A firm hires out palletizing robot arms to packers of feed, sugar and fertiliser for a season at a time. A unit stacks sacks and cartons for two shifts a day, then goes by truck to another hall. Forklift drivers handle it roughly, and new operators sometimes run it into the end of its travel. The firm's fitter must put that right on site with hand tools, and restore the axes' zero positions without measuring equipment.

The load must hang level all the time, and turn about the vertical so that layers can interlock. The arm works indoors behind a fence, between a conveyor and pallets on both sides. Air, valve power and signals must reach the gripper without loose hoses across the floor. The firm may later add a load balancer at the shoulder, and wants mountings ready for it. The control cabinet is supplied separately.

| Need | Target or limit |
|---|---|
| Payload, gripper included | 100 kg |
| Reach, turning axis to tool centre | at least 2,400 mm |
| Tool face above floor, at 1,900 mm radius | 300 to 1,800 mm |
| Swing | at least ±140° |
| Pace, with a 120° swing | 400 cycles an hour |
| Repeat accuracy | ±1 mm |
| Folded for transport | at most 2,300 mm high, 1,200 mm wide, 1,000 kg |
| Tool face | ISO 9409-1-125-6-M10 |
| Floor anchors, existing | eight M16, at ±318 by ±205 and ±245 by ±268 mm |
| Truck forks | 125 by 50 mm, up to 1,000 mm between centres |
| Supply | 400 V three-phase, 12 kW; air at 0.6 MPa |
| Motors, plugs and joints | IP 40 |
| Volume | 200 a year |

## Design

**1. Two arms long enough for the far side of a stack**

The shoulder stands 680 mm up and 280 mm ahead of the waist axis. The lower arm is 1,200 mm and the forearm 1,225 mm between axes, and the tool axis lies 235 mm beyond the wrist. The arms open to 127°, so they span 2,170 mm, and reach is 280 + 2,170 + 235 = 2,685 mm. At 2,400 mm the tool face still rises to 1,535 mm. A gantry would cover the same stacks, but needs a frame built over every hired cell.

**2. Links keep the load level**

A powered tilt axis at the wrist would hold 981 N × 0.235 m = 230 N m all day. A drive like the flange's, 18 kg, would add 18 × 9.81 × 2.17 = 380 N m at the shoulder. Two parallelograms do the job without a motor. The rear link holds a bell crank level at the elbow, and the front link passes that on to the wrist. Four driven axes remain: waist, shoulder, elbow and flange.

A parallelogram loses its lever as it folds flat. The controller therefore stops the lower arm at 40° back, where the rear link keeps a lever of 127 mm, and the forearm at 18° up, where the front link keeps 121 mm.

**3. Drives against their loads**

All four axes have servo motors with brakes and absolute encoders, and cycloidal reducers whose own bearings carry the joint.

- *Shoulder.* The payload asks 981 × 2.17 = 2,130 N m. With the arms' weight I estimate 5,000 N m, and 5,200 N m in the lowest far corner. The motor gives 35 × 190 × 0.9 = 5,990 N m. The reducer bears 5,500 N m at 10 rpm but only 4,900 N m at 15 rpm, so full load at full reach must move slowly.
- *Elbow.* The payload asks 981 × 1.225 = 1,200 N m; with the weights, an estimated 2,420 N m against the reducer's 2,450 N m at 15 rpm. There is almost no margin, and none at the top speed of 21 rpm, so the controller holds the loaded elbow to 10 rpm. The shoulder's reducer bears 5,500 / 4,900 = 1.12 times as much at 10 rpm as at 15; at that ratio the elbow's bears about 2,750 N m, which its maker must confirm. The planned cycle turns the loaded elbow by 18° in 0.9 s, or 3.3 rpm on average, so the limit costs no time.
- *Waist.* The payload's inertia at full reach is 100 × 2.685² = 721 kg m². At 4 rad/s² that takes 2,900 N m of the 7,800 N m peak, and the rest swings the arm.
- *Flange.* 7.2 × 59 × 0.9 = 380 N m; the reducer bears 410 N m.

The elbow motor sits on the elbow axis. Placing its 25.5 kg at the shoulder would save 25.5 × 9.81 × 1.07 = 270 N m, but needs another rod and crank.

**4. A hollow waist for the leads**

A motor on the waist axis would block the way for cables. Ours stands 160 mm aside and drives a hollow centre gear, 24 to 104 teeth, ahead of a hollow 36 to 1 reducer. A tube of 70 mm bore takes one 40 mm conduit and four leads, which twist between clamps in the base and on the turntable. Gear play is 0.24 mm at 130 mm radius; through 36 to 1 it moves the tool 0.14 mm at full reach.

The conduit climbs the lower arm's left face and arches over the elbow. Five leads and tubes continue through the forearm and cross the wrist in a loose S. Power plugs don't fit encoder sockets.

**5. Stops that a fitter can renew**

- *Waist.* Two soft S355 pins meet at ±173°. The drive's peak puts 7,800 / 0.25 = 31 kN on them. Their 30 mm heads bend over at 30³/6 × 355 / 26.5 = 60 kN, so a moving crash should bend a pin first; that the iron round its foot holds isn't shown yet. Each slides out on an M10 thread.
- *Shoulder and elbow.* Polyurethane buffers, each held by one screw, meet cast lugs. The shoulder's peak gives 11,800 / 0.242 = 49 kN there.
- *Forearm.* Its lugs meet two buffers on the bell crank at 105° down and 20° up, so the front link is never struck. The rear link then holds up to 6,100 / 0.127 = 48 kN. It bows 160 mm to pass the lower arm's head, which brings it to about 250 MPa, against a yield of 320 MPa.

None of these stops survives a full-speed run undamaged. Controller limits and brakes come first. What a moving crash puts on lugs, pin sockets and rear link must be worked out before release, so that only pins and buffers give way.

An 8 mm pin through paired holes zeroes the waist at 0°, the shoulder at 35° and the elbow at 86°. Shoulder and elbow are pinned one after the other, because 35° and 86° together lie past the forearm's stop. For the flange, a two-pin gauge lines up a 6 mm hole in its rim with one in the wrist.

**6. Moving house, and a later balancer**

Fork pockets bolt to the turntable at 924 mm centres, so they keep their place relative to the arm. Most of the arm stands above them: it travels folded and strapped to the mast. For a balancer, the turntable carries a trunnion bar and the lower arm a solid lobe with a blind 45 mm hole. At full reach the line between them passes 155 mm from the shoulder axis, so taking all 5,000 N m would need 5,000 / 0.155 = 32 kN.

**7. Materials, and making 200 a year**

Sand casting suits these hollow shapes at this volume; welded boxes would need many fitted plates and stress relief before machining. Draft is 1.5°, and machined seats stand proud.

- Base: grey iron. Turntable, anchor, bell crank and links: ductile iron, for the stop loads.
- Lower arm, forearm and wrist housing: A356 aluminium, treated to T6, because the shoulder lifts them. The arms' long cores are held through openings; two of the lower arm's become covered windows.
- The lower arm's two reducer faces are cut in one set-up, and so are the wrist's reducer and motor seats.
- Link pins, wrist pins and crank shaft: 42CrMo4, turned, toughened and ground. Gears: 16MnCr5, hobbed and case-hardened.
- Covers and brackets: laser-cut sheet. Fork pockets: sawn box section, welded to plates.
- Bought: motors, reducers, bearings, seals, connectors, clamps and valves.

**8. Assembly and service**

1. Fit stop pins, harness clamps, seal and waist reducer to the base.
2. Add the centre gear with its bearings, the turntable, then the cable tube from below.
3. Fit anchor, trunnion, shoulder reducer and lower arm.
4. Join the forearm, with its reducer, to the lower arm.
5. Slide on the bell crank turned 40° up, so that its stop finger passes the lower arm.
6. Fit the wrist and both links, shim the taper bearings, and grease each pivot through one port until grease leaves the other.
7. Mount motors, harness, covers and pockets; fill the reducers, anchor and zero.

**9. Check against the brief**

| Target | Verdict |
|---|---|
| Payload 100 kg | Missed until the wrist housing is strengthened; then to be tested, at full reach only below about 10 rpm at the shoulder and the elbow |
| Reach | Met: 2,685 mm |
| Height at 1,900 mm | Met: floor level to 2,018 mm |
| Swing | Met: ±160° |
| 400 cycles an hour | To be tested; moves are planned at 6.8 s of the 9 s, but the loaded shoulder's 47° in 0.9 s is 8.7 rpm on average and peaks above 10 rpm, so at full reach that move must be planned slower |
| Two shifts a day | Not shown: at 400 × 16 = 6,400 cycles a day, the life of reducers, bearings and moving leads has to be calculated before release |
| ±1 mm | To be tested; waist gears take 0.14 mm |
| Level load, turning | Met by equal link sides; flange ±360°; sag to be tested |
| Folded size | Met: about 2,080 mm high, 1,084 mm wide |
| Mass | Met: the pieces add up to about 830 kg; to be weighed |
| Tool face, floor anchors | Met: six M10 on a 125 mm circle; eight 22 mm holes at ±318 by ±205 and ±245 by ±268 mm |
| Forks | Met: openings 150 by 60 mm; lifting strength to be tested |
| 400 V, 12 kW | Voltage met; power to be tested, as motor ratings add up to 18 kW; the cycle's peak must be worked out first, and the moves slowed or staggered if it passes 12 kW |
| Air and signals to the gripper | Met as far as the valves on the wrist, by two 8 mm tubes and a valve lead inside the harness; the last hoses come with the gripper |
| IP 40 | To be tested; base and hollow arms are open to air |
| Repair and zeroing on site | To be tested |
| Balancer mountings | Met as mountings; their strength to be tested |

Weak spots are the elbow reducer's margin, the speed limits of shoulder and elbow under full load, and fatigue in the wrist housing, estimated at 57 MPa amplitude against a limit of 60 MPa.

A crack there could drop the gripper with its load, so before release the wrist housing must get thicker walls where the stress peaks and pass a fatigue test. A stress calculation of the whole casting must first show which walls those are and how thick they have to be; the model still has the thinner ones. The added weight hangs on elbow and shoulder too, so both loads must be worked out again from weighed parts, and stay below what the reducers bear at 10 rpm: 5,500 N m at the shoulder, and at the elbow about 2,750 N m, if its maker confirms that.

design.py (build123d, millimetres) builds the pieces and their assembly, and ends with product, the parts list, where each made piece names the folder of its shop programs. Its other words: bodies: what moves as one, the first standing still; joins: how the copies of a body hold; joints: a tree, each at 0 in the pose drawn; loops: pins that close a linkage; couples: gears, screws, belts and cables; cables: drawn only; order: each copy with the way it comes from, and how far; show: about six seconds of the product at work; stands: false if it is held, hung or bolted down; mounted: what a wall, door or bench holds; yearly: how many are made in a year; spec: the ratings, loads, sizes and flows of such a product; drives: what moves each axis; tools: tool points with their payload. Part 1 of 4:

FILE: design.py
"""Four-axis palletizing robot, 100 kg: waist, shoulder, elbow and tool flange, levelled by two parallelograms."""

import functools
from math import acos, atan2, cos, degrees, hypot, pi, radians, sin, sqrt, tan
from typing import NamedTuple

from build123d import *


# ---- Skeleton: x to the robot's right, y forward, z up
SHOULDER = (280, 680)  # y, z of the shoulder axis
LOWER_ARM, FOREARM = 1200, 1225
LEAN, DROOP = 35, 28  # the lower arm leans back, the forearm hangs down
REAR_SIDE, FRONT_SIDE = (-355, 225), (300, 225)  # short sides of the two parallelograms
REACH_OUT, TOOL_DROP = 235, 220  # from the wrist pivot to the tool face

# ---- Shop sizes
PITCH = {3: 0.5, 4: 0.7, 5: 0.8, 6: 1, 8: 1.25, 10: 1.5, 12: 1.75, 16: 2}
CLEAR = {3: 3.4, 4: 4.5, 5: 5.5, 6: 6.6, 8: 9, 10: 11, 12: 13.5, 16: 17.5}
SLIP = 0.04  # off a pilot
PILOT_SLIP, FINE_SLIP = 0.03, 0.02  # off a reducer's h7 pilot or spigot; off a motor's spigot, a pin's seat or a journal, and round a floating ring
TIGHT, RING_PRESS = 0.03, 0.015  # a taper cup's seat is bored so much under it; on the seat of a ball bearing's turning ring
SEAL_GRIP = 0.3  # on the rubber rim of a seal or cap, DIN 3760
SHIM = 0.5  # picked at assembly from 0.3 to 1.2, to give each pair of taper bearings its preload; the cones slide on their pins
LEAD_IN = 1
DRAFT = 1.5
SLOPE = tan(radians(DRAFT))
RAISED = 2  # a machined seat stands above the cast floor round it
TOOLING = 6.6  # holes by which a casting is screwed to the machine's table
ZERO_HOLE = 8  # a pin through two such holes sets an axis's encoder: the waist at 0, the shoulder at 35, the elbow at 86


class Servo(NamedTuple):
    frame: float
    flange: float
    length: float
    encoder_d: float
    encoder_l: float
    spigot: float
    pcd: float
    screw: int
    shaft_d: float
    shaft_l: float
    end_screw: int
    key: tuple  # width, height, length, depth in the shaft
    socket: tuple  # power socket: thread, distance from the flange


class Reducer(NamedTuple):
    od: float
    flange: float
    pcd: float
    count: int
    screw: int
    pilot: float
    pilot_l: float
    body: float
    out: float  # from the flange's seat to the output face
    carrier: float
    out_pcd: float
    out_count: int
    out_screw: int
    spigot: float
    dowel: int
    ratio: int


class Pivot(NamedTuple):
    bore: float
    od: float
    width: float
    cup: float
    track: float  # the step on which the lip seal runs
    seal: float
    cap: float  # the seal has this diameter too
    washer: float
    clip: float
    groove: float
    slot: float  # the groove's width, DIN 472
    screw: int
    boss: float  # length of the housing

    @property
    def seat(self):
        return round(self.od - TIGHT, 2)


class Plug(NamedTuple):
    thread: float
    d: float
    reach: float
    drop: float


# ---- Bought drives; their insides and fixing patterns are catalogue sizes
BIG = Servo(176, 18, 246, 86, 56, 114.3, 200, 12, 35, 79, 8, (10, 8, 50, 5), (30, 160))
SMALL = Servo(130, 12, 166, 96, 62, 110, 145, 8, 22, 55, 6, (6, 6, 32, 3.5), (24, 128))
POWER_PLUG, FLANGE_PLUG, SIGNAL_PLUG = Plug(30, 40, 62, 62), Plug(24, 32, 54, 50), Plug(20, 28, 52, 45)
J1 = Reducer(424, 28, 400, 18, 12, 372, 60, 372, 52, 350, 310, 8, 16, 276, 10, 36)
J2 = Reducer(370, 35, 340, 24, 12, 310, 42, 312, 70, 280, 230, 16, 16, 160, 10, 190)
J3 = Reducer(280, 22, 258, 16, 10, 230, 12, 236, 82, 206, 172, 12, 12, 130, 8, 141)
J4 = Reducer(190, 15, 175, 12, 6, 160, 28, 160, 30, 130, 100, 6, 8, 76, 6, 59)
SPIGOT_H = 5  # of every carrier
GEAR_MOUTH = 6  # from a motor's flange to its gear, which seats on the shaft's end and runs clear of the spigot
DOWEL_GRIP, DOWEL_CHAMFER = 0.02, 0.6
DIAMOND_FOOT = {10: 18, 8: 15, 6: 10}  # a carrier is centred by its spigot, and only clocked by a diamond pin; each size is pressed so deep, to its hole's floor
DIAMOND_SOCKET = 14  # the depth of the blind hole for the head
DIAMOND_HEAD = DIAMOND_SOCKET - 0.5  # the pin is captive between the two floors
DIAMOND_SLIP, DIAMOND_LAND, DIAMOND_WAIST = 0.1, 0.25, 0.7  # the head's play; its lands' width, and its width across the relief, in diameters
BASE_PILOT = J1.pilot + 0.12  # no gear mesh hangs on this bore, so it has more play than the H7 seats of the other pilots
RING_CORD, RING_GROOVE = 2, (2.8, 1.55)  # the O-rings on both faces of every reducer; their grooves' width and depth
LINK_PIVOT = Pivot(40, 68, 19, 14.5, 50, 8, 80, 7, 2.5, 71, 2.65, 8, 60)  # bearings 32008
CRANK_PIVOT = Pivot(60, 100, 30, 23, 70, 10, 110, 8, 3, 103.5, 3.15, 10, 86)  # bearings 33112, which also take the blow of the forearm's stop
CAP_DEPTH, CAP_SKIN = 8, 2.5
GREASE_PORT, GREASE_WAY, GREASE_INSET = (6, 9), 3, 4  # a pivot's ports take an M6 nipple: thread and depth; the way on; how far inside the cap or seal
EYE_R, EYE_W, EYE_GAP = 50, 50, 2
PIN_SEAT, LINK_PIN_FLANGE, LINK_PIN_PCD = 52, (96, 10), 76  # the seal's track passes through the seat without touching

# ---- Base
BASE_TOP, BASE_WALL, BASE_SEAT = 238, 13, 36  # the seat is the length of the pilot bore
FOOT_X, FOOT_Y, FOOT_R, FOOT_T = 360, 305, 95, 38
FOOT_PAD, FOOT_RELIEF = (190, 142), 5  # the four machined pads begin here
FLOOR_HOLES, FLOOR_HOLE_D = [(318, 205), (245, 268)], 22
STUD, STUD_TOP = 110, 80  # the rest goes into the skid; in service, anchors in all eight holes go 125 into the foundation
DRUM = [(256, FOOT_T), (232, 190), (212, BASE_TOP)]  # radius, height
BOX_X, BOX_REAR, BOX_FRONT, BOX_Z, NECK_X = 236, -416, -325, (8, 205), 200
SIDE_Y, SIDE_Z = 110, (FOOT_RELIEF, 138)
RIM = 20  # round every covered opening
SIDE_ROOF = (300, 205, 36, 224)  # it slopes up to the drum: x at the box; x, half width and height at the drum
STOP_BLOCK, STOP_NECK = (72, -318, -195, 237), 54  # half width, rear, front, top; half width where it runs into the drum
STOP_CIRCLE, ZERO_PIN_Y, ZERO_PIN_Z, WAIST_ZERO_Y = 250, -340, 211, -292
STOP_PIN, STOP_BOSS_R = (30, 46, 40, 70), 38  # head d and length, foot d and length; the iron round the foot. The soft head bends at 60 to 87 kN, and the foot stays straight
STOP_GROOVE, STOP_SCREW, STOP_SLIP = (38, 27, 10), (8, 20), 0.1  # the foot's groove: d, depth in the socket, width; its set screw; its play
WAIST_SEAL, WAIST_SEAL_Z, SKIRT = (340, 370, 15), 160, (175, 199, 8)  # under the reducer; the skirt round it: radii and ledge
DRAIN = (239, 135, 183)  # radius, angle and height of the waist's grease outlet
PANEL_T, COVER_T = 4, 2
EARTH_LUG, EARTH_FACE = (206, 210, 44), (30, 3)  # radius, angle and height of the earth screw's seat; its spot face, kept bare of paint
BASE_CLAMP = (-95, -272, BOX_Z[0] + BASE_WALL + 2, 72)  # x, y, face and heading of the harness's first clamp
BASE_LEAD_CLAMP = (45, -268, BASE_CLAMP[2], 100)  # and of that for the leads of waist and shoulder
CONNECTORS = [(-142, 104, 130), (-32, 84, 83), (78, 84, 83)]  # x, z, screw distance: one 24B and two 10B housings
CONNECTOR_W, CONNECTOR_SCREWS = 43, 32
AIR_PORTS, AIR_PORT_D = [(167, 148), (167, 70)], 16
BOARD, BOARD_HOLES, STANDOFF = (120, 70, 1.6), (110, 60), 10
BOARD_SOCKETS, BOARD_INLET = [(x, 22) for x in (-42, -14, 14, 42)], (0, -22)
BOARD_PEGS, BOARD_PEG_D = [(23.2, -6), (-23.2, 6)], 2.6  # of the cell's holder

# ---- Turntable and waist gears
TABLE_Z = BASE_TOP + J1.out
DISC_R, DISC_TOP, TIER_R, TIER_TOP, TABLE_SEAT = 262, 345, 238, 358, 178
GEAR_MODULE, PINION_TEETH, WHEEL_TEETH, BACKLASH = 2.5, 24, 104, 0.12
GEAR_CENTRES = GEAR_MODULE * (PINION_TEETH + WHEEL_TEETH) / 2
GEAR_Z, GEAR_W, GEAR_ROOF = 303, 25, 336
WAIST_BEARING, WAIST_BEARING_Z, END_FLOAT = (100, 125, 13), 333, 0.3
PINION_BEARING, PINION_BEARING_Z, PINION_SEAT = (50, 80, 16), 349, (346, 368)  # its outer ring floats between these heights
SLEEVE_FLANGE, SLEEVE_BORE, SLEEVE_PCD = 140, 84, 124
TUBE_D, TUBE_BORE, TUBE_TOP, TUBE_SEAT, TUBE_FLANGE, TUBE_PCD = 80, 70, 372, 368, (108, 8), 94
WAIST_MOTOR_ANGLE, WAIST_MOTOR_Z = -35, 475
HOUSING_R, HOUSING_X, BOSS_R, BOSS_X = 197, (-45, 83), 150, 140
J2_SEAT, BOSS_CHAMBER, J2_MOTOR_X = 20, 116, 150
BUTTRESS_X, BUTTRESS_RIBS, SHELF_Z, RIB = 230, (102, 171, 240), 543, 14
FORK_X, FORK_Y, FORK_Z = 372, 125, (315, 385)
DISC_UNDER, FORK_ROOF = TABLE_Z + 4, FORK_Z[1] - 15  # the rim's underside; the roof of the pocket in each lug
POCKET, POCKET_Z, POCKET_PLATE = (160, 70, 5, 300), 391, (10, 318, 430)  # tube w, h, wall, length; plate t, bottom, top
POCKET_SCREWS = [(y, 337) for y in (-90, -30, 30, 90)]
POST_X, POST_Y, POST_TOP = (-135, -38), (-152, -4), 660  # the anchor's pedestal
TRUNNION, TRUNNION_X, TRUNNION_FACE = (-172, 532), (-161, -312), -140  # y, z of the bar; the two caps; their seat
CAP_W, CAP_SCREWS = 50, 86
ANCHOR_X, ANCHOR_FOOT = -35, 20
PIN_WAY = (226, 137, 80)  # radius, angle and width of the notch in the rim, through which the base's stop pin is drawn
TABLE_CLAMP = (-150, 64, 478, 160)  # x, y, face and heading of the clamp above the cable tube
TABLE_LEAD_CLAMP = (172, 52, 440, 0)

# ---- Lower arm: X along it, Y to its rear, Z to the robot's right; rows are x, front, rear, left, right, bevel
LOWER_ROWS = [(-30, -150, 150, -208, -54, 0), (-12, -202, 150, -208, -54, 0), (28, -226, 150, -208, -54, 0), (80, -214, 142, -208, -54, 0), (150, -189, 112, -208, -55, 0),
              (250, -158, 76, -208, -57, 0), (330, -154, 64, -208, -57, 0), (405, -152, 46, -208, -57, 0), (490, -151, 64, -208, -57, 0),  # hollowed for the rear link's eye
              (620, -150, 69, -208, -57, 0), (830, -148, 68, -208, -57, 0), (910, -148, 70, -182, -56, 0), (960, -148, 80, -154, -50, 0), (1000, -148, 104, -140, -45, 0),
              (1080, -148, 138, -124, -37, 0), (LOWER_ARM, -148, 140, -123, -33, 0)]
LOWER_PARTING, LOWER_WALL = -92, 14
HUB_R, HUB_DRUM, HUB_ROOM, HUB_FLOOR, HUB_LEFT, HUB_SEAT = 202, 176, 152, -78, -213, (101, 129)
HEAD_R, HEAD_X, HEAD_ROOM, HEAD_FLOOR, HEAD_SEAT = 168, (-126, 20), 143, -95, 104
WINDOWS, ARM_COVER, WINDOW_FACE = [(505, -42), (830, -42)], (122, 88), -54
NAME_PLATES, PLATE_RIM = [((372, -45), 42, 132, -57), ((936, -42), 40, 150, -53)], (6, 3)  # middle, width, length and the face under it; the rim's width and height
LOBE_HOLE, LOBE_AT, LOBE_BOSS = (45, 22), (78, -216, -120, -73), (36, 46)  # d and depth; x, y, z and heading of its mouth; radius and depth of the metal behind it
SHOULDER_BUFFERS, ELBOW_BUFFERS = (242, 7, -2), (213, 127, -7)  # radius, angle, place along the axis
BUFFER, BUFFER_BLOCK = (45, 46, 26), (46, 56)  # the block: radial and across, at the buffers' height
BLOCK_FOOT = [(-60, 50), (-51, 24), (-40, 9), (-27, 1)]  # the shoulder's block spreads into the wall: heights, and so much a side
BLOCK_PAD, BLOCK_RIB = (96, 160, -88), (20, -132)  # under it: a pad, and a rib from wall to wall, each with its depth
HEAD_LUG_FLOOR = -58  # of the pocket under the elbow's block
LOWER_CLAMP_FACE = -211
HUB_EAR, HEAD_EAR, HEAD_EAR_X = (213, -110), (190, 45), (-116, -76)  # radius and angle of their zero holes
HUB_OUTLET, HEAD_OUTLET = 55, (172, -60, 16, 57)  # grease outlets: radius; pad's radius, angle, height over the parting, and the feed hole's radius
STUB_FLANGE, STUB_PCD, STUB_PILOT = (130, 16), 104, 60

# ---- Forearm: X along it, Y up, Z to the robot's right; rows are x, bottom, top, left, right, bevel
FORE_ROWS = [(0, -148, 152, 24, 106, 24), (160, -112, 152, 24, 106, 50), (310, -76, 147, 20, 104, 66), (500, -45, 137, 5, 102, 52),
             (750, -28, 117, -8, 102, 12), (1000, -32, 88, -22, 100, 8), (1150, -42, 68, -33, 98, 8), (FOREARM, -50, 54, -36, 98, 8)]
FORE_PARTING, FORE_WALL = 48, 9
RING_R, RING_X, RING_RECESS, RING_FLOOR, J3_MOTOR_X = 162, (22, 112), 138, 58, 75
NOSE_R, NOSE_X, CORED = 60, (-38, 100), 6  # bores are cored so much under size
FORE_WINDOW, FORE_PORT, FORE_LIP = (508, 48, 140, 66), (232, 28, 104, 62), 4  # the edges of all three openings are rounded
FORE_EXIT, FORE_EXIT_W = [(30, 1036, 1160), (110, 1018, 1290)], 60  # the slot's ends at two heights: the front one is a ramp that runs out on the nose
ELBOW_LUGS, LUG_REACH = (112, 305), (228, -30)  # the two stop lugs: angles; their tips' radius, and their left faces beside the lower arm's head
FOREARM_STOPS = (-105, 20)  # the lugs meet the bell crank's buffers when the forearm stands so many degrees over level
FORE_CLAMP = (150, 132, 112, -52)  # x, y, face, heading
FORE_BRIDGE = (1072, 28, 14)  # x, face and thickness of the lead clamp's seat, under the exit slot

# ---- Bell crank and links: places along the robot's x
CRANK_X, CRANK_FACE, CRANK_R, CRANK_T, CRANK_WEB = -130, -200, 72, 42, 11
STOP_POST, STOP_LOBE_X = [(233, 38), (282, 2), (298, -22), (272, -54), (233, -14)], (-128, -78)  # it carries the forearm's stop into the gap between the arms
STOP_RAMP = (40, 100)  # the lobe thins to the blade between these heights
REAR_EYE_X, FRONT_BOSS_X = -92, -68  # the capped faces
REAR_BOW, REAR_BEAM, REAR_PADS = 160, (78, 44, 13), ((85, 410, 765, 1115), 44)  # beam: depth, width, wall
FRONT_BEAM, FRONT_PADS = (52, 40, 8), ((78, 345, 612, 880, 1147), 42)
FLARE_R = 100  # the links' beams blend into their eyes
CONDUIT_D, CLAMP, CLAMP_SCREWS, CLAMP_GRIP = 40, (84, 36, 60), 64, 48
LEADS_D, LEAD_CLAMP, LEAD_SCREWS, LEAD_GRIP = 28, (56, 24, 36), 40, 28
BRACKET_T, BRACKET_BEND, BRACKET_FOOT, BRACKET = 4, 72, (272, -22), (157, 86, 52)  # foot: along and across the crank's front arm; upright, width, flange

# ---- Wrist: as the robot's axes, from the wrist pivot
EAR_R, EAR_W, EAR_GAP, WRIST_PIN_FLANGE, WRIST_PIN_PCD = 56, 57, 4, (112, 10), 84
DRUM_R, TUB_R, TUB_Z, J4_MOTOR_Z, J4_ROOF = 98, 112, (-93, -12), -88, -116
BRIDGE_Y, BRIDGE_Z, BRIDGE_R = (76, 182), (-54, -24), 12  # the plate that ties both cheeks to the tub; the radius of its edges and of its fillets into the cheeks
DRUM_RIB, FLANGE_ZERO = 24, (6, 12, -152)  # the rib's width; d, depth and height of its hole, which a two-pin gauge lines up with one in the flange
TOOL_FLANGE, TOOL_EDGE, TOOL_TURN = (170, 22), 1.5, 15  # the reducer's screws are turned so far, clear of the pin hole
TOOL_PCD, TOOL_STEP, TOOL_PILOT, TOOL_PILOT_DEPTH, TOOL_PIN = 125, (160, 10), 80, 8, 10  # ISO 9409-1-125-6-M10: step h8, recess and pin hole H7
VALVE_PLATE, VALVE_BLOCK, VALVE_Z = (96, 246, 128, 196), (88, 56, 74), -2

# ---- Worked out
def polar(r, angle, centre=(0, 0)):
    return centre[0] + r * cos(radians(angle)), centre[1] + r * sin(radians(angle))


def plus(a, b):
    return a[0] + b[0], a[1] + b[1]


ELBOW = polar(LOWER_ARM, 90 + LEAN, SHOULDER)
WRIST = polar(FOREARM, -DROOP, ELBOW)
PIN_FOOT, PIN_REAR, PIN_FRONT, PIN_WRIST = plus(SHOULDER, REAR_SIDE), plus(ELBOW, REAR_SIDE), plus(ELBOW, FRONT_SIDE), plus(WRIST, FRONT_SIDE)
WAIST_MOTOR = polar(GEAR_CENTRES, WAIST_MOTOR_ANGLE)
J2_OUT, J3_OUT = J2_SEAT - J2.out, RING_X[0] - J3.out
J4_SEAT = -TOOL_DROP + TOOL_FLANGE[1] + J4.out
J1_BACK = WAIST_SEAL_Z
EARTH = (*polar(*EARTH_LUG[:2]), EARTH_LUG[2])
EAR_X = (NOSE_X[0] - EAR_GAP - EAR_W, NOSE_X[1] + EAR_GAP + EAR_W)
TO_EYE = LINK_PIVOT.boss + EYE_GAP  # from a capped face to the eye that holds the pin
PX, MX, PY, MY, PZ, MZ = (1, 0, 0), (-1, 0, 0), (0, 1, 0), (0, -1, 0), (0, 0, 1), (0, 0, -1)
LOW = (Align.CENTER, Align.CENTER, Align.MIN)
CUT = Mode.SUBTRACT


# ======== Features

def corners(points):
    """For each corner (x, y) or (x, y, radius) of a closed outline: where its rounding starts, its middle and its end."""
    out = []
    for before, here, after in zip(points[-1:] + points[:-1], points, points[1:] + points[:1]):
        p = Vector(here[:2])
        if len(here) < 3 or not here[2]:
            out.append((p, None, p))
            continue
        a, b = (Vector(before[:2]) - p).normalized(), (Vector(after[:2]) - p).normalized()
        half = acos(a.dot(b)) / 2
        leg = here[2] / tan(half)
        out.append((p + a * leg, p + (a + b).normalized() * (here[2] / sin(half) - here[2]), p + b * leg))
    return out


def outline(points):
    rounds, edges = corners(points), []
    for (start, middle, end), following in zip(rounds, rounds[1:] + rounds[:1]):
        if middle is not None:
            edges.append(Edge.make_three_point_arc(start, middle, end))
        if (following[0] - end).length > 1e-6:
            edges.append(Edge.make_line(end, following[0]))
    return Wire(edges)


def oblong(x0, x1, y0, y1, r=0):
    return [(x0, y0, r), (x1, y0, r), (x1, y1, r), (x0, y1, r)]


def centred(centre, length, width, r=0, angle=0):
    return [(*polar(y, angle + 90, polar(x, angle, centre)), r) for x, y, r in oblong(-length / 2, length / 2, -width / 2, width / 2, r)]


def circle_of(pcd, count, start=None, centre=(0, 0)):
    """Evenly spaced points, by default straddling the x axis."""
    return [polar(pcd / 2, (180 / count if start is None else start) + 360 * k / count, centre) for k in range(count)]


def four(x, y, centre=(0, 0)):
    return [plus(centre, p) for p in ((x, y), (-x, y), (-x, -y), (x, -y))]


def axis_z(centre, z=0, way=1):
    return Plane((*centre, z), x_dir=PX, z_dir=(0, 0, way))


def axis_x(centre, x=0, way=1):
    return Plane((x, *centre), x_dir=PY, z_dir=(way, 0, 0))


def turned(profile, plane=Plane.XY, mode=Mode.ADD):
    """Revolves (radius, height[, corner radius]) points about the plane's normal."""
    section = Face(outline(profile)).rotate(Axis.X, 90).moved(plane.location)
    revolve(section, Axis(plane.origin, plane.z_dir), mode=mode)


def disc(r, z0, z1, plane=Plane.XY, edge=(0, 0), mode=Mode.ADD):
    turned([(0, z0), (r, z0, edge[0]), (r, z1, edge[1]), (0, z1)], plane, mode)


def bore(d, face, floor, plane=Plane.XY):
    """A machined seat from its face to its floor, with a lead-in."""
    way = 1 if face > floor else -1
    turned([(0, floor), (d / 2, floor), (d / 2, face - way * LEAD_IN), (d / 2 + LEAD_IN, face), (0, face)], plane, CUT)


def pad(points, z0, z1, plane=Plane.XY, edge=(0, 0), mode=Mode.ADD):
    """Extrudes an outline from z0 to z1 and rounds the edges of those two ends."""
    with BuildPart(mode=Mode.PRIVATE) as solid:
        extrude(Face(outline(points)).moved(Location((0, 0, z0))), abs(z1 - z0), dir=(0, 0, 1 if z1 > z0 else -1))
        for z, r in zip((z0, z1), edge):
            if r:
                fillet([e for e in solid.edges() if abs((e @ 0).Z - z) + abs((e @ 1).Z - z) < 1e-4], r)
    add(solid.part.moved(plane.location), mode=mode)


def drafted(shape_at, z0, z1, mode=Mode.ADD):
    """A pad that narrows from z0 to z1 by the pattern's draft; shape_at(inset) gives its outline."""
    loft([Face(outline(shape_at(inset))).moved(Location((0, 0, z))) for z, inset in ((z0, 0), (z1, abs(z1 - z0) * SLOPE))], ruled=True, mode=mode)


def barrel(r, z0, z1, parting, centre=(0, 0), edge=(0, 0)):
    """A round boss with draft both ways from the parting."""
    turned([(0, z0), (r - (parting - z0) * SLOPE, z0, edge[0]), (r, parting), (r - (z1 - parting) * SLOPE, z1, edge[1]), (0, z1)], axis_z(centre))


def eased(rows, count):
    """Rows at even steps, on curves that pass through the given ones and never overshoot."""
    steps = [hypot(b[0] - a[0], max(abs(v - u) for u, v in zip(a[1:], b[1:]))) for a, b in zip(rows, rows[1:])]
    rates = [[(v - u) / h for u, v in zip(a, b)] for a, b, h in zip(rows, rows[1:], steps)]
    slopes = [rates[0], *([2 * p * q / (p + q) if p * q > 0 else 0 for p, q in zip(a, b)] for a, b in zip(rates, rates[1:])), rates[-1]]
    for i in range(count):
        s, k = i * sum(steps) / (count - 1), 0
        while k < len(steps) - 1 and s > steps[k]:
            s, k = s - steps[k], k + 1
        t, h = s / steps[k], steps[k]
        yield [(1 + 2 * t) * (1 - t) ** 2 * a + t * (1 - t) ** 2 * h * p + t * t * (3 - 2 * t) * b + t * t * (t - 1) * h * q
               for a, b, p, q in zip(rows[k], rows[k + 1], slopes[k], slopes[k + 1])]


def box_girder(rows, parting, radius, wall=0, span=None):
    """A box section lofted along X with draft from the parting; with a wall, the room inside it over the span."""
    rows, sections = list(eased(rows, 36)), []
    for before, (x, y0, y1, z0, z1, bevel), after in zip(rows[:1] + rows, rows, rows[1:] + rows[-1:]):
        if span and not span[0] <= x <= span[1]:
            continue
        walls = [wall * hypot(1, (after[i] - before[i]) / (after[0] - before[0])) for i in range(1, 5)]
        y0, y1, z0, z1 = y0 + walls[0], y1 - walls[1], z0 + walls[2], z1 - walls[3]
        low, high = (parting - z0) * SLOPE * 1.5, (z1 - parting) * SLOPE * 1.5
        facet = [(y0 + high + radius + bevel, z1, 20), (y0 + high, z1 - (radius + bevel) / 4.5, radius)] if bevel else [(y0 + high, z1, radius)]
        points = [(y0, parting), (y0 + low, z0, radius), (y1 - low, z0, radius), (y1, parting), (y1 - high, z1, radius), *facet]
        sections.append(outline(points).moved(Plane.YZ.offset(x).location))
    return Solid.make_loft(sections)


class Holes(NamedTuple):
    """Like holes: their mouths, the way out of them, size and depth. Kinds: plain, reamed, tapped (blind), through (tapped)."""
    at: list
    out: tuple
    d: float
    depth: float
    kind: str = "plain"

    @property
    def drill_d(self):
        return self.d - PITCH[self.d] if self.kind in ("tapped", "through") else self.d

    @property
    def drill_depth(self):
        return self.depth + (2.5 * PITCH[self.d] if self.kind == "tapped" else 0)


def on_z(points, z):
    return [(x, y, z) for x, y in points]


def on_x(points, x):
    return [(x, y, z) for y, z in points]


def on_y(points, y):
    return [(x, y, z) for x, z in points]


def drill(*groups):
    tools = []
    for holes in groups:
        r, core = holes.d / 2, holes.drill_d / 2
        under = [(core, -holes.depth), (core, -holes.drill_depth)] if holes.kind == "tapped" else []
        section = Face(outline([(0, 0), (r, 0), (r, -holes.depth), *under, (0, -holes.drill_depth)])).rotate(Axis.X, 90)
        tool = Solid.revolve(section, 360, Axis.Z)
        tools += [tool.moved(Plane(p, z_dir=holes.out).location) for p in holes.at]
    add(tools, mode=CUT)


def case_screws(reducer, centre=(0, 0)):
    return circle_of(reducer.pcd, reducer.count, centre=centre)


def out_screws(reducer, centre=(0, 0), turn=0):
    return circle_of(reducer.out_pcd, reducer.out_count, turn + 180 / reducer.out_count, centre)


def out_dowel(reducer, centre=(0, 0), turn=0):
    return [polar(reducer.out_pcd / 2, turn + 180, centre)]


def motor_screws(servo, centre=(0, 0)):
    return circle_of(servo.pcd, 4, centre=centre)


def clamp_screws(clamp, distance=CLAMP_SCREWS):
    """The two screws of a clamp that is given by x, y, face and heading."""
    return [polar(distance / 2, clamp[3] + turn, clamp[:2]) for turn in (90, -90)]


def clip_depth(pivot):
    """From a housing's capped face to its circlip."""
    return CAP_SKIN + pivot.washer + pivot.width


def clip_groove(pivot, depth, plane):
    """The circlip lies so deep under the plane, against its groove's far flank."""
    disc(pivot.groove / 2, -depth - pivot.clip, pivot.slot - depth - pivot.clip, plane, mode=CUT)


def pin_screws(pcd, *centres):
    return [p for centre in centres or [(0, 0)] for p in circle_of(pcd, 4, centre=centre)]


def stepped_bore(pivot, face, step, end, plane=Plane.XY):
    """The seat of a seal or cap down to its shoulder, and the cup's bore beyond it."""
    bore(pivot.cap, face, step, plane)
    bore(pivot.seat, step, end, plane)


def bearing_housing(pivot, plane):
    """Cap seat, through bore, circlip groove and seal seat, under the plane."""
    stepped_bore(pivot, 0, -CAP_DEPTH, -pivot.boss / 2, plane)
    stepped_bore(pivot, -pivot.boss, pivot.seal - pivot.boss, -CAP_DEPTH - 2, plane)
    clip_groove(pivot, clip_depth(pivot), plane)


def grease_ports(plane, radius, angles, pivot, ends=None):
    """Grease goes in behind the seal, through both bearings, and out under the cap; set screws close the two ports."""
    holes = {}
    for name, angle, depth in zip(("outlet", "inlet"), angles, ends or (CAP_DEPTH + GREASE_INSET, pivot.boss - pivot.seal - GREASE_INSET)):
        mouth = plane.from_local_coords((*polar(radius, angle), -depth))
        at, out = [tuple(mouth)], tuple((mouth - plane.from_local_coords((0, 0, -depth))).normalized())
        holes |= {name: Holes(at, out, *GREASE_PORT, "tapped"), f"{name}_way": Holes(at, out, GREASE_WAY, radius + 1 - pivot.od / 2)}
    return holes


INPUT_SEAL = 6  # from a large motor's flange to the seal on its gear


def motor_seat(face, end, plane=Plane.XY):
    """Recess for a large motor's spigot, and the seat of the seal under it."""
    bore(BIG.spigot, face, face - 5, plane)
    stepped_bore(LINK_PIVOT, face - 5, face - INPUT_SEAL - LINK_PIVOT.seal, end, plane)


# ======== Castings: each *_casting(stock) is the piece as poured, with that stock on the faces that are machined
# The ductile iron is GJS-500-7, and the A356 is solution treated and aged to T6

PANEL_SCREWS = [(x, z) for x in (RIM / 2 - BOX_X, -78, 78, BOX_X - RIM / 2) for z in (BOX_Z[0] + RIM / 2, BOX_Z[1] - RIM / 2)]
SIDE_MIDDLE = sum(SIDE_Z) / 2
SIDE_SCREWS = four(SIDE_Y - RIM / 2, (SIDE_Z[1] - SIDE_Z[0] - RIM) / 2, (0, SIDE_MIDDLE))
DRAIN_AXIS = Plane((*polar(*DRAIN[:2]), DRAIN[2]), z_dir=(*polar(1, DRAIN[1]), 0))
SEAL_MOUTH = WAIST_SEAL_Z + WAIST_SEAL[2] + 2
BASE_SOCKETS = Holes([(0, -STOP_CIRCLE, STOP_BLOCK[3]), (0, ZERO_PIN_Y, ZERO_PIN_Z)], PZ, *STOP_PIN[2:])
REAR_PIN_BOSS_R, BASE_CLAMP_FLOOR = 30, 5  # the floor under the heads of the clamps' screws, which go in from below
BASE_CLAMP_SCREWS = on_z(clamp_screws(BASE_CLAMP) + clamp_screws(BASE_LEAD_CLAMP, LEAD_SCREWS), FOOT_RELIEF)


def pin_lock(sockets, wall_r, out):
    """The thread for the set screw that bears in the groove of a stop pin."""
    mouth = Vector(sockets.at[0]) - Vector(sockets.out) * STOP_GROOVE[1] + Vector(out) * wall_r
    return Holes([tuple(mouth)], out, STOP_SCREW[0], wall_r + 1 - sockets.d / 2, "through")


BASE_HOLES = dict(
    tooling=Holes(on_z(four(325, 128), FOOT_T), PZ, 9, FOOT_T),
    floor=Holes(on_z([p for hole in FLOOR_HOLES for p in four(*hole)], FOOT_T), PZ, FLOOR_HOLE_D, FOOT_T),
    reducer=Holes(on_z(case_screws(J1), BASE_TOP), PZ, J1.screw, 26, "tapped"),
    panel=Holes(on_y(PANEL_SCREWS, BOX_REAR), MY, 6, 13, "tapped"),
    right=Holes(on_x(SIDE_SCREWS, FOOT_X), PX, 6, 13, "tapped"),
    left=Holes(on_x(SIDE_SCREWS, -FOOT_X), MX, 6, 13, "tapped"),
    pin_lock=pin_lock(BASE_SOCKETS, STOP_NECK, MX),
    zero=Holes([(0, WAIST_ZERO_Y, STOP_BLOCK[3])], PZ, ZERO_HOLE, 16, "reamed"),
    drain=Holes([tuple(DRAIN_AXIS.origin)], tuple(DRAIN_AXIS.z_dir), 10, 14, "tapped"),
    drain_way=Holes([tuple(DRAIN_AXIS.origin)], tuple(DRAIN_AXIS.z_dir), 10 - PITCH[10], DRAIN[0] - J1.pilot / 2 - 1),
    earth=Holes([EARTH], MZ, 6, 13, "tapped"),
    clamps=Holes(BASE_CLAMP_SCREWS, MZ, CLEAR[6], BASE_CLAMP[2] - FOOT_RELIEF),
    clamp_heads=Holes(BASE_CLAMP_SCREWS, MZ, 11, BASE_CLAMP[2] - BASE_CLAMP_FLOOR - FOOT_RELIEF))


def side_roof(side, wall=0):
    """The sloping roof of a side box; with a wall, the room under it."""
    box_x, drum_x, half, top = SIDE_ROOF
    ends = [(box_x - 2 * wall, SIDE_Y - 1.6 * wall, SIDE_Z[1] - 6 - wall), (drum_x + 3 * wall, half + 1.6 * wall, top - 4.2 * wall)]
    return Solid.make_loft([outline(oblong(side * 170, side * x, -y, y, 10)).moved(Location((0, 0, z))) for x, y, z in ends], ruled=True)


@functools.cache
def base_casting(stock=0):
    (r0, z0), (r1, z1), (r2, top) = DRUM
    w, seat = BASE_WALL, BASE_PILOT / 2 - stock
    with BuildPart() as base:
        foot = oblong(-FOOT_X + 3, FOOT_X - 3, -FOOT_Y, FOOT_Y, FOOT_R)
        pad(foot, -stock, FOOT_T, edge=(0, 7))
        pad(oblong(-FOOT_PAD[0], FOOT_PAD[0], -400, 400), -10, FOOT_RELIEF, mode=CUT)
        pad(oblong(-400, 400, -FOOT_PAD[1], FOOT_PAD[1]), -10, FOOT_RELIEF, mode=CUT)
        with BuildPart(mode=CUT):  # a pocket under the front edge
            pad(oblong(8 - FOOT_PAD[0], FOOT_PAD[0] - 8, FOOT_PAD[1], FOOT_Y - w, 10), -10, FOOT_T - w - 2, edge=(0, 5))
            disc(r0 + 6, -10, FOOT_T, mode=CUT)
        turned([(0, z0 - 5), (r0 + 22, z0 - 5), (r0 + 22, z0 - 1), (r0, z0 + 2, 18), (r1, z1, 90), (r2, top - 12), (r2, top + stock), (0, top + stock)])
        # connector box on its neck, and a box at each side
        pad(oblong(-BOX_X, BOX_X, *BOX_Z, 6), -BOX_REAR, -BOX_FRONT, Plane.XZ, edge=(0, 5))
        pad(oblong(-NECK_X, NECK_X, BOX_Z[0] + 2, BOX_Z[1] - 1, 6), -BOX_FRONT + 8, 60, Plane.XZ)
        pad(oblong(-SIDE_Y, SIDE_Y, SIDE_Z[0], SIDE_Z[1])[:2] + oblong(-SIDE_Y, SIDE_Y, *SIDE_Z, 6)[2:], -FOOT_X, FOOT_X, Plane.YZ)
        add([side_roof(side) for side in (1, -1)])
        # the rooms inside
        add([side_roof(side, w) for side in (1, -1)], mode=CUT)
        turned([(0, -10), (r0 - w - 8, -10), (r0 - w - 8, z0), (r0 - w - 2, z0 + 16), (r1 - w, z1 - 4, 12), (J1.pilot / 2 + 2, top - BASE_SEAT - 8), (J1.pilot / 2 + 2, top - BASE_SEAT), (seat, top - BASE_SEAT), (seat, top + 10), (0, top + 10)], mode=CUT)
        pad(oblong(RIM - BOX_X, BOX_X - RIM, BOX_Z[0] + RIM, BOX_Z[1] - RIM, 10), -BOX_REAR + 5, -BOX_REAR - RIM - 2, Plane.XZ, mode=CUT)
        pad(oblong(w - BOX_X, BOX_X - w, BOX_Z[0] + w, BOX_Z[1] - w, 10), -BOX_REAR - RIM, -BOX_FRONT + w, Plane.XZ, mode=CUT)
        pad(oblong(w - NECK_X, NECK_X - w, BOX_Z[0] + w + 2, BOX_Z[1] - w - 2, 10), -BOX_FRONT + RIM, 70, Plane.XZ, mode=CUT)
        pad(oblong(RIM - SIDE_Y, SIDE_Y - RIM, SIDE_Z[0] + RIM, SIDE_Z[1] - RIM, 10), -FOOT_X - 5, FOOT_X + 5, Plane.YZ, mode=CUT)
        pad(oblong(w - SIDE_Y, SIDE_Y - w, SIDE_Z[0] + w, SIDE_Z[1] - w, 10), RIM + 2 - FOOT_X, FOOT_X - RIM - 2, Plane.YZ, mode=CUT)
        radius, angle, face = EARTH_LUG
        pad(centred(polar(radius + 14, angle), 52, 24, 6, angle), face - EARTH_FACE[1], face + 20)
        # the skirt that closes the waist's grease room, and the boss of its outlet
        (inner, outer, ledge), rim, roof = SKIRT, WAIST_SEAL[1] / 2 - stock, top - BASE_SEAT - 2
        turned([(inner, WAIST_SEAL_Z - ledge), (outer, WAIST_SEAL_Z - ledge, 4), (outer, roof), (J1.pilot / 2 + 2, roof), (J1.pilot / 2 + 2, SEAL_MOUTH), (rim, SEAL_MOUTH),
                (rim, WAIST_SEAL_Z + stock), (inner, WAIST_SEAL_Z + stock)])
        disc(13, outer - 4 - DRAIN[0], 0, DRAIN_AXIS, edge=(0, 2))
        # waist stop
        (half, rear, front, height), neck, depth = STOP_BLOCK, STOP_NECK, STOP_PIN[3]
        pad([(-half, rear, 10), (half, rear, 10), (half, rear + 48, 8), (neck, rear + 48, 8), (neck, front), (-neck, front), (-neck, rear + 48, 8), (-half, rear + 48, 8)], BOX_Z[1] - 6, height, edge=(0, 4))
        pad(oblong(-STOP_BOSS_R, STOP_BOSS_R, -STOP_CIRCLE - STOP_BOSS_R, front + 3, 20), height - depth - 12, BOX_Z[1] - 5, edge=(8, 0))
        disc(REAR_PIN_BOSS_R, ZERO_PIN_Z - depth - 10, ZERO_PIN_Z, axis_z((0, ZERO_PIN_Y)), edge=(5, 2))
        drill(BASE_SOCKETS._replace(d=BASE_SOCKETS.d - 2 * stock, depth=depth - stock))
    return base.part


def make_base():
    with BuildPart() as base:
        add(base_casting())
        bore(BASE_PILOT, BASE_TOP, BASE_TOP - 10)
        bore(WAIST_SEAL[1], SEAL_MOUTH, WAIST_SEAL_Z + 5)
        for x, y, z in BASE_SOCKETS.at:
            bore(BASE_SOCKETS.d, z, z - 5, axis_z((x, y)))
        disc(EARTH_FACE[0] / 2, 0, EARTH_FACE[1], axis_z(EARTH[:2], EARTH[2], -1), mode=CUT)
        drill(*BASE_HOLES.values())
    return base.part


ANCHOR_SCREWS = [(x, y) for x in (POST_X[0] + 13, POST_X[1] - 13) for y in (POST_Y[0] + 12, POST_Y[1] - 11)]
ANCHOR_DOWELS = [(sum(POST_X) / 2, POST_Y[0] + 12), (sum(POST_X) / 2, POST_Y[1] - 11)]  # the second is a diamond pin, with its relief toward the first
BEARING_ROOF = WAIST_BEARING_Z + WAIST_BEARING[2] + END_FLOAT
TUBE_MOUTH = BEARING_ROOF + 3  # above the relief for the bearing's inner ring
SHOULDER_LUGS, LUG_X = (-20, 160), (-34, 18)  # the two stop lugs round the shoulder housing: angles, faces
ZERO_LUG_Z = (TABLE_Z - 2, TABLE_Z + 16)
TABLE_BOSS_R, TABLE_BOSS_LEAN = 42, 40  # the stop pin's boss runs into the rim at this angle, and is webbed to the hub
BOSS_END = polar(58, -TABLE_BOSS_LEAN, polar(TABLE_BOSS_R, 90 - TABLE_BOSS_LEAN, (0, STOP_CIRCLE)))
TABLE_BOSS = [(-22, 196, 8), (22, 196, 8), (*BOSS_END, 8), (0, STOP_CIRCLE + TABLE_BOSS_R / cos(radians(TABLE_BOSS_LEAN)), TABLE_BOSS_R), (-BOSS_END[0], BOSS_END[1], 8)]
TABLE_SOCKET = Holes([(0, STOP_CIRCLE, TABLE_Z)], MZ, *STOP_PIN[2:])
TURNTABLE_HOLES = dict(
    tooling=Holes(on_z([(x, y) for x in (FORK_X - 44, 272, -272) for y in (96, -96)], FORK_Z[1]), PZ, TOOLING, 17),
    tooling_tier=Holes(on_z([polar(205, a) for a in (110, 117, 158, 240, 258, 276)], TIER_TOP), PZ, TOOLING, 16),
    tooling_lugs=Holes(on_x([polar(r, a + turn, SHOULDER) for a in SHOULDER_LUGS for r, turn in ((213, -3.5), (213, 3.5), (236, 0))], LUG_X[1]), PX, TOOLING, LUG_X[1] - LUG_X[0]),
    carrier=Holes(on_z(out_screws(J1, turn=WAIST_MOTOR_ANGLE), TABLE_Z), MZ, J1.out_screw, 33, "tapped"),
    dowel=Holes(on_z(out_dowel(J1, turn=WAIST_MOTOR_ANGLE), TABLE_Z), MZ, J1.dowel, DIAMOND_FOOT[J1.dowel], "reamed"),
    pin_lock=pin_lock(TABLE_SOCKET, TABLE_BOSS_R, (*polar(1, 90 + TABLE_BOSS_LEAN), 0)),
    waist_motor=Holes(on_z(motor_screws(BIG, WAIST_MOTOR), WAIST_MOTOR_Z), PZ, BIG.screw, 22, "through"),
    anchor=Holes(on_z(ANCHOR_SCREWS, POST_TOP), PZ, 10, 23, "tapped"),
    anchor_dowels=Holes(on_z(ANCHOR_DOWELS, POST_TOP), PZ, 8, DIAMOND_FOOT[8], "reamed"),
    reducer=Holes(on_x(case_screws(J2, SHOULDER), J2_SEAT), MX, J2.screw, 30, "tapped"),
    reducer_through=Holes(on_x([(y, z) for y, z in case_screws(J2, SHOULDER) if z > SHOULDER[1] - 80], J2_SEAT), MX, J2.screw - PITCH[J2.screw], HOUSING_X[1] + 5 - J2_SEAT),
    shoulder_motor=Holes(on_x(motor_screws(BIG, SHOULDER), J2_MOTOR_X), PX, BIG.screw, 25, "tapped"),
    shoulder_plugs=Holes(on_x([polar(117, a, SHOULDER) for a in (90, -90)], BOSS_X + 6), PX, 10, 34, "through"),
    waist_plugs=Holes(on_z([polar(112, a) for a in (165, 20)], TIER_TOP), PZ, 10, TIER_TOP - GEAR_ROOF, "through"),
    clamp=Holes(on_z(clamp_screws(TABLE_CLAMP), TABLE_CLAMP[2]), PZ, 6, 14, "tapped"),
    lead_clamp=Holes(on_z(clamp_screws(TABLE_LEAD_CLAMP, LEAD_SCREWS), TABLE_LEAD_CLAMP[2]), PZ, 6, 14, "tapped"),
    waist_zero=Holes([(0, WAIST_ZERO_Y, ZERO_LUG_Z[0])], MZ, ZERO_HOLE, ZERO_LUG_Z[1] - ZERO_LUG_Z[0], "reamed"),
    shoulder_zero=Holes(on_x([polar(HUB_EAR[0], SHOULDER_LUGS[0], SHOULDER)], LUG_X[1]), PX, ZERO_HOLE, LUG_X[1] - LUG_X[0], "reamed"),
    right_pocket=Holes(on_x(POCKET_SCREWS, FORK_X), PX, 12, 24, "tapped"),
    left_pocket=Holes(on_x(POCKET_SCREWS, -FORK_X), MX, 12, 24, "tapped"),
    caps=Holes(on_y([(x, TRUNNION[1] + s * CAP_SCREWS) for x in TRUNNION_X for s in (1, -1)], TRUNNION_FACE), MY, 12, 23, "tapped"))

@functools.cache
def turntable_casting(stock=0):
    left, right = HOUSING_X
    shoulder, motor, under = axis_x(SHOULDER), axis_z(WAIST_MOTOR), DISC_UNDER
    with BuildPart() as table:
        turned([(0, TABLE_Z - stock), (TABLE_SEAT, TABLE_Z - stock), (TABLE_SEAT, under), (DISC_R, under, 5), (DISC_R, DISC_TOP, 7), (TIER_R, DISC_TOP, 4), (TIER_R, TIER_TOP, 6),
                (78, TIER_TOP, 5), (78, TUBE_SEAT, 4), (0, TUBE_SEAT)])
        for side in (1, -1):  # lugs for the fork pockets
            pad([(side * 215, under + 2), (side * 290, under + 2, 30), (side * 335, FORK_Z[0]), (side * (FORK_X + stock), FORK_Z[0]), (side * (FORK_X + stock), FORK_Z[1]),
                 (side * 250, FORK_Z[1], 20), (side * 215, DISC_TOP + 5)], -FORK_Y, FORK_Y, Plane.XZ)
        pad(oblong(-24, 24, WAIST_ZERO_Y - 11, -DISC_R + 15, 6), *ZERO_LUG_Z, edge=(0, 3))  # zero lug
        pad(TABLE_BOSS, TABLE_Z, DISC_TOP - 4, edge=(2, 0))
        # shoulder housing on its hollow upright
        pad([(90, 335), (335, 335, 45), (392, 440, 120), (468, 630), (90, 680)], left + 2, right - 2, Plane.YZ, edge=(8, 0))
        pad([(128, 338), (325, 338, 45), (372, 440, 120), (424, 650), (134, 680)], right - 10, BOSS_X - 2, Plane.YZ, edge=(0, 6))
        turned([(0, left), (HOUSING_R, left, 3), (HOUSING_R, right, 8), (BOSS_R, right, 5), (BOSS_R, BOSS_X, 10), (0, BOSS_X)], shoulder)
        pad(centred(SHOULDER, BIG.frame + 4, BIG.frame + 4, 14), BOSS_X - 5, J2_MOTOR_X + stock, Plane.YZ)
        for angle in (90, -90):
            disc(15, BOSS_X - 5, BOSS_X + 6, axis_x(polar(117, angle, SHOULDER)), edge=(0, 2))
        for angle in SHOULDER_LUGS:
            pad([polar(190, angle - 15, SHOULDER), (*polar(252, angle - 6, SHOULDER), 7), (*polar(252, angle + 6, SHOULDER), 7), polar(190, angle + 9, SHOULDER)], LUG_X[0], LUG_X[1], Plane.YZ, edge=(4, 4))
        with BuildPart(mode=CUT):  # the room in the upright
            pad([(105, 368, 12), (322, 368, 30), (372, 438, 100), (424, 570), (105, 620)], left + 16, right - 16, Plane.YZ, edge=(6, 6))
            pad([(142, 372, 12), (310, 372, 30), (354, 440, 100), (376, SHELF_Z - 8), (240, SHELF_Z - 8), (240, 596), (146, 620)], right - 24, 97, Plane.YZ, edge=(0, 6))
            pad([(143, 373, 11), (238, 373, 11), (238, 600), (147, 618)], 86, BOSS_X - 17, Plane.YZ, edge=(0, 5))
            turned([(0, left), (HOUSING_R + 2, left), (HOUSING_R + 2, J2_SEAT + 4), (188, J2_SEAT + 16), (188, right + 2, 6), (BOSS_R + 2, right + 2), (BOSS_R + 2, BOSS_X), (0, BOSS_X)], shoulder, CUT)
        pad([(252, 362, 8), (312, 362, 30), (356, 446, 100), (376, 528, 6), (252, 528, 8)], 110, BOSS_X + 5, Plane.YZ, edge=(5, 0), mode=CUT)
        pad(oblong(18, 62, 378, 452, 21), -420, -310, Plane.XZ, mode=CUT)  # windows that carry the core
        pad(oblong(-22, 62, 385, 470, 20), -115, -80, Plane.XZ, mode=CUT)
        # ribbed buttress under the shoulder motor
        rear, front = BUTTRESS_RIBS[0] - RIB / 2, BUTTRESS_RIBS[-1] + RIB / 2
        for y in BUTTRESS_RIBS:
            pad(oblong(right - 8, BUTTRESS_X - 2, y - RIB / 2 + 1, y + RIB / 2 - 1, 5), DISC_TOP + 2, SHELF_Z - 4)
        pad([(right - 6, rear - 1), (BUTTRESS_X, rear - 1, 6), (BUTTRESS_X, front + 1, 10), (BOSS_X - 6, 385, 6), (right - 6, 385)], SHELF_Z - RIB, SHELF_Z, edge=(4, 4))
        pad([(right - 6, rear - 1), (BUTTRESS_X, rear - 1, 6), (BUTTRESS_X, front + 1, 10), (BOSS_X - 6, 318, 6), (right - 6, 318)], DISC_TOP - 4, TIER_TOP + 4, edge=(4, 4))
        pad([(right - 4, SHELF_Z - 6), (BUTTRESS_X - 14, SHELF_Z - 6), (BOSS_X - 12, 655), (right - 4, 655)], -126, -140, Plane.XZ, edge=(3, 3))
        # pedestal of the waist motor
        turned([(0, DISC_TOP - 8), (101, DISC_TOP - 8), (101, 384, 8), (70, 384, 8), (70, WAIST_MOTOR_Z - 15), (0, WAIST_MOTOR_Z - 15)], motor)
        pad(centred(WAIST_MOTOR, BIG.frame + 4, BIG.frame + 4, 12), WAIST_MOTOR_Z - 22, WAIST_MOTOR_Z + stock, edge=(4, 0))
        # ribbed post for the anchor
        pad(oblong(POST_X[0] + 2, POST_X[0] + 30, POST_Y[0] + 1, -45, 6), TIER_TOP - 5, POST_TOP - 20)
        for y in (POST_Y[0] + 10, -100, -57):
            pad(oblong(POST_X[0] + 15, POST_X[1] - 8, y - RIB / 2, y + RIB / 2, 5), TIER_TOP - 5, POST_TOP - 20)
        pad(oblong(*POST_X, *POST_Y, 8), POST_TOP - 44, POST_TOP + stock, edge=(5, 0))
        pad([(-60, 500), (POST_Y[1] - 6, POST_TOP - 40), (-60, POST_TOP - 40)], POST_X[0] + 5, POST_X[0] + 27, Plane.YZ)
        # stands for the balancer's trunnion caps
        face, z = TRUNNION_FACE, TRUNNION[1]
        for x, right_face, foot in zip(TRUNNION_X, (POST_X[0] + 8, TRUNNION_X[1] + CAP_W / 2 - 3), (TIER_TOP - 8, FORK_Z[1] - 5)):
            pad([(-FORK_Y + 6, foot), (face, z - CAP_SCREWS - 30), (face, z + CAP_SCREWS + 28, 8), (face + 62, z + CAP_SCREWS + 28, 25), (-15, z + 40, 60), (30, foot)],
                x - CAP_W / 2 + 3, right_face, Plane.YZ, edge=(4, 4))
            pad([(face + 38, foot + 26, 10), (face + 38, z + CAP_SCREWS, 8), (-30, z + 34, 40), (6, foot + 26, 10)], x - CAP_W / 2, right_face - 15, Plane.YZ, edge=(0, 5), mode=CUT)
        # shelves for the clamps of leads and harness
        x, y, face, _ = TABLE_LEAD_CLAMP
        pad(oblong(x - 15, x + 15, y - LEAD_CLAMP[0] / 2 - 3, BUTTRESS_RIBS[0] + 4, 5), face - 22, face, edge=(4, 0))
        x, y, face, heading = TABLE_CLAMP
        pad(centred((x, y), CLAMP[1] + 6, CLAMP[0] + 6, 6, heading), face - 20, face, edge=(4, 0))
        pad([(14, TIER_TOP - 5), (y + 16, TIER_TOP - 5), (y + 32, face - 14), (-4, face - 14)], x - RIB / 2, x + RIB / 2, Plane.YZ)
        # gear chamber, reducer chamber and lightening pockets
        seat = (WAIST_BEARING[1] + FINE_SLIP) / 2 - stock
        turned([(0, TABLE_Z - 10), (J1.spigot / 2 - stock, TABLE_Z - 10), (J1.spigot / 2 - stock, TABLE_Z + 7), (J1.spigot / 2 + 1, TABLE_Z + 7), (J1.spigot / 2 + 1, GEAR_ROOF, 4),
                (74, GEAR_ROOF), (74, WAIST_BEARING_Z - 1), (seat, WAIST_BEARING_Z - 1), (seat, BEARING_ROOF - stock / 2),
                (TUBE_D / 2 - stock, BEARING_ROOF - stock / 2), (TUBE_D / 2 - stock, TUBE_TOP + 5), (0, TUBE_TOP + 5)], mode=CUT)
        (low, high), seat = PINION_SEAT, (PINION_BEARING[1] + FINE_SLIP) / 2 - stock
        turned([(0, GEAR_Z - 5), (41, GEAR_Z - 5, 3), (41, low), (seat, low), (seat, high), (55, high, 4), (55, WAIST_MOTOR_Z + 10), (0, WAIST_MOTOR_Z + 10)], motor, CUT)
        radius, angle, width = PIN_WAY
        notch = lambda wall: centred(polar(radius + 40, angle), 80 + 2 * wall, width + 2 * wall, 20 + wall, angle)
        pad(notch(0), TABLE_Z - 10, TIER_TOP + 10, mode=CUT)
        drill(TABLE_SOCKET._replace(d=TABLE_SOCKET.d - 2 * stock, depth=TABLE_SOCKET.depth - stock))
        with BuildPart(mode=CUT):
            turned([(TABLE_SEAT + 1, TABLE_Z - 10), (249, TABLE_Z - 10), (249, 332, 8), (226, 332), (226, 344, 4), (TABLE_SEAT + 1, 344, 8)])
            turned([(0, TABLE_Z - 20), (52, TABLE_Z - 20), (52, GEAR_ROOF - 6), (60, GEAR_ROOF + 10), (0, GEAR_ROOF + 10)], motor, CUT)
            pad([(-22, 170), (22, 170), (72, 256), (-72, 256)], TABLE_Z - 20, DISC_TOP + 5, mode=CUT)
            pad(notch(12), TABLE_Z - 20, DISC_TOP + 5, mode=CUT)
        for side in (1, -1):
            pad(centred((side * 297, 0), 86, 220, 12), TABLE_Z - 10, FORK_ROOF, edge=(0, 6), mode=CUT)
        rim, pilot = J2.od / 2 + 2, J2.pilot / 2 - stock
        turned([(0, left - 10), (rim, left - 10), (rim, J2_SEAT - stock), (pilot, J2_SEAT - stock), (pilot, J2_SEAT + 14), (J2.pilot / 2 + 2, J2_SEAT + 14), (J2.pilot / 2 + 2, 66, 3),
                (135, 66, 6), (135, BOSS_CHAMBER, 4), (LINK_PIVOT.seat / 2 - stock, BOSS_CHAMBER), (LINK_PIVOT.seat / 2 - stock, J2_MOTOR_X + 10), (0, J2_MOTOR_X + 10)], shoulder, CUT)
    return table.part


def make_turntable():
    with BuildPart() as table:
        add(turntable_casting())
        bore(J1.spigot, TABLE_Z, TABLE_Z + 7)
        bore(WAIST_BEARING[1] + FINE_SLIP, WAIST_BEARING_Z - 1, BEARING_ROOF)
        bore(WAIST_BEARING[1] - 9, BEARING_ROOF, TUBE_MOUTH)
        bore(TUBE_D, TUBE_MOUTH, TUBE_MOUTH + 5)
        bore(TABLE_SOCKET.d, TABLE_Z, TABLE_Z + 5, axis_z((0, STOP_CIRCLE)))
        bore(BIG.spigot, WAIST_MOTOR_Z, WAIST_MOTOR_Z - 5, axis_z(WAIST_MOTOR))
        bore(PINION_BEARING[1] + FINE_SLIP, *PINION_SEAT[::-1], axis_z(WAIST_MOTOR))
        bore(J2.pilot, J2_SEAT, J2_SEAT + 14, axis_x(SHOULDER))
        motor_seat(J2_MOTOR_X, BOSS_CHAMBER, axis_x(SHOULDER))
        drill(*TURNTABLE_HOLES.values())
    return table.part


ANCHOR_GREASE = grease_ports(axis_x(PIN_FOOT, ANCHOR_X), EYE_R, (180, 180), LINK_PIVOT)
ANCHOR_HOLES = dict(
    screws=Holes(on_z(ANCHOR_SCREWS, POST_TOP + ANCHOR_FOOT), PZ, CLEAR[10], ANCHOR_FOOT),
    dowels=Holes(on_z(ANCHOR_DOWELS, POST_TOP), MZ, 8, DIAMOND_SOCKET, "reamed"))


@functools.cache
def anchor_casting(stock=0):
    """In the turntable's coordinates."""
    (y, z), foot, back = PIN_FOOT, POST_TOP + ANCHOR_FOOT, ANCHOR_X - LINK_PIVOT.boss
    with BuildPart() as anchor:
        pad(oblong(*POST_X, *POST_Y, 8), POST_TOP - stock, foot)
        stem = [(POST_Y[0] + 23, foot - 5), (POST_Y[1] - 22, foot - 5), (y + 30, z - 110, 200), (y + 44, z - 10), (y - 44, z - 5), (y - 64, z - 120, 300)]
        pad(stem, back + 3, back + 27, Plane.YZ, edge=(5, 5))
        for rib_y in (y - 28, y + 16):  # two ribs to the right, one to the left
            pad([(back + 15, foot - 5), (ANCHOR_X - 6, foot - 5), (ANCHOR_X - 6, z - 100, 200), (ANCHOR_X - 12, z - 36), (back + 15, z - 36)], -rib_y - 9, -rib_y + 9, Plane.XZ, edge=(5, 5))
        pad([(POST_X[0] + 3, foot - 5), (back + 12, foot - 5), (back + 12, z - 58), (back - 2, z - 64), (POST_X[0] + 10, z - 150, 200)], -y - 16, -y + 34, Plane.XZ, edge=(6, 6))
        disc(EYE_R, back - stock, ANCHOR_X + stock, axis_x(PIN_FOOT))
        disc(LINK_PIVOT.seat / 2 - stock, back - 5, ANCHOR_X + 5, axis_x(PIN_FOOT), mode=CUT)
    return anchor.part


def make_anchor():
    with BuildPart() as anchor:
        add(anchor_casting())
        bearing_housing(LINK_PIVOT, axis_x(PIN_FOOT, ANCHOR_X))
        drill(*ANCHOR_HOLES.values(), *ANCHOR_GREASE.values())
    return anchor.part


HEAD = (LOWER_ARM, 0)
ARM_COVER_SCREWS = (ARM_COVER[0] / 2 - 8, ARM_COVER[1] / 2 - 8)
HUB_COVER_SCREWS = circle_of(HUB_DRUM + HUB_ROOM, 6)


def buffer_seats(place, centre=(0, 0)):
    """The two faces of a buffer block, as planes whose normals point out of it."""
    radius, angle, z = place
    middle = polar(radius, angle, centre)
    return [Plane((*polar(BUFFER_BLOCK[1] / 2, angle + turn, middle), z), x_dir=(*polar(1, angle), 0), z_dir=(*polar(1, angle + turn), SLOPE)) for turn in (90, -90)]


def block_top(place):
    return place[2] + BUFFER[1] / 2 + 2


def buffer_block(place, foot, centre=(0, 0)):
    radius, angle, z = place
    length, width = (size + 2 * (z - foot) * SLOPE for size in BUFFER_BLOCK)
    drafted(lambda i: centred(polar(radius, angle, centre), length - 2 * i, width - 2 * i, 3, angle), foot, block_top(place))


def zero_ear(hole, spread, tip, rounding, centre=(0, 0)):
    """An ear on a rim, round a hole that is given by radius and angle."""
    radius, angle = hole
    return [polar(radius - 30, angle - spread, centre), (*polar(radius + tip, angle, centre), rounding), polar(radius - 30, angle + spread, centre)]


def head_lug(inset):
    """The lug for the elbow's buffers, blended into the head and into the arm's rear face."""
    corner = lambda radius, turn, rounding=0: (*polar(radius - inset, ELBOW_BUFFERS[1] + turn, HEAD), rounding)
    return [corner(150, -50), corner(172, -26, 50), corner(250, -13, 8), corner(250, 15, 8), corner(247, 28, 40), corner(262, 38), corner(150, 50)]


BUFFER_SEATS = buffer_seats(SHOULDER_BUFFERS) + buffer_seats(ELBOW_BUFFERS, HEAD)
OUTLET_AXIS = Plane((*polar(HEAD_OUTLET[0] - HEAD_OUTLET[2] * SLOPE, HEAD_OUTLET[1], HEAD), LOWER_PARTING + HEAD_OUTLET[2]), z_dir=(*polar(1, HEAD_OUTLET[1]), SLOPE))
HUB_EAR_FACE = J2_OUT - 4
LOBE_AXIS = Plane(LOBE_AT[:3], z_dir=(*polar(1, LOBE_AT[3]), 0))
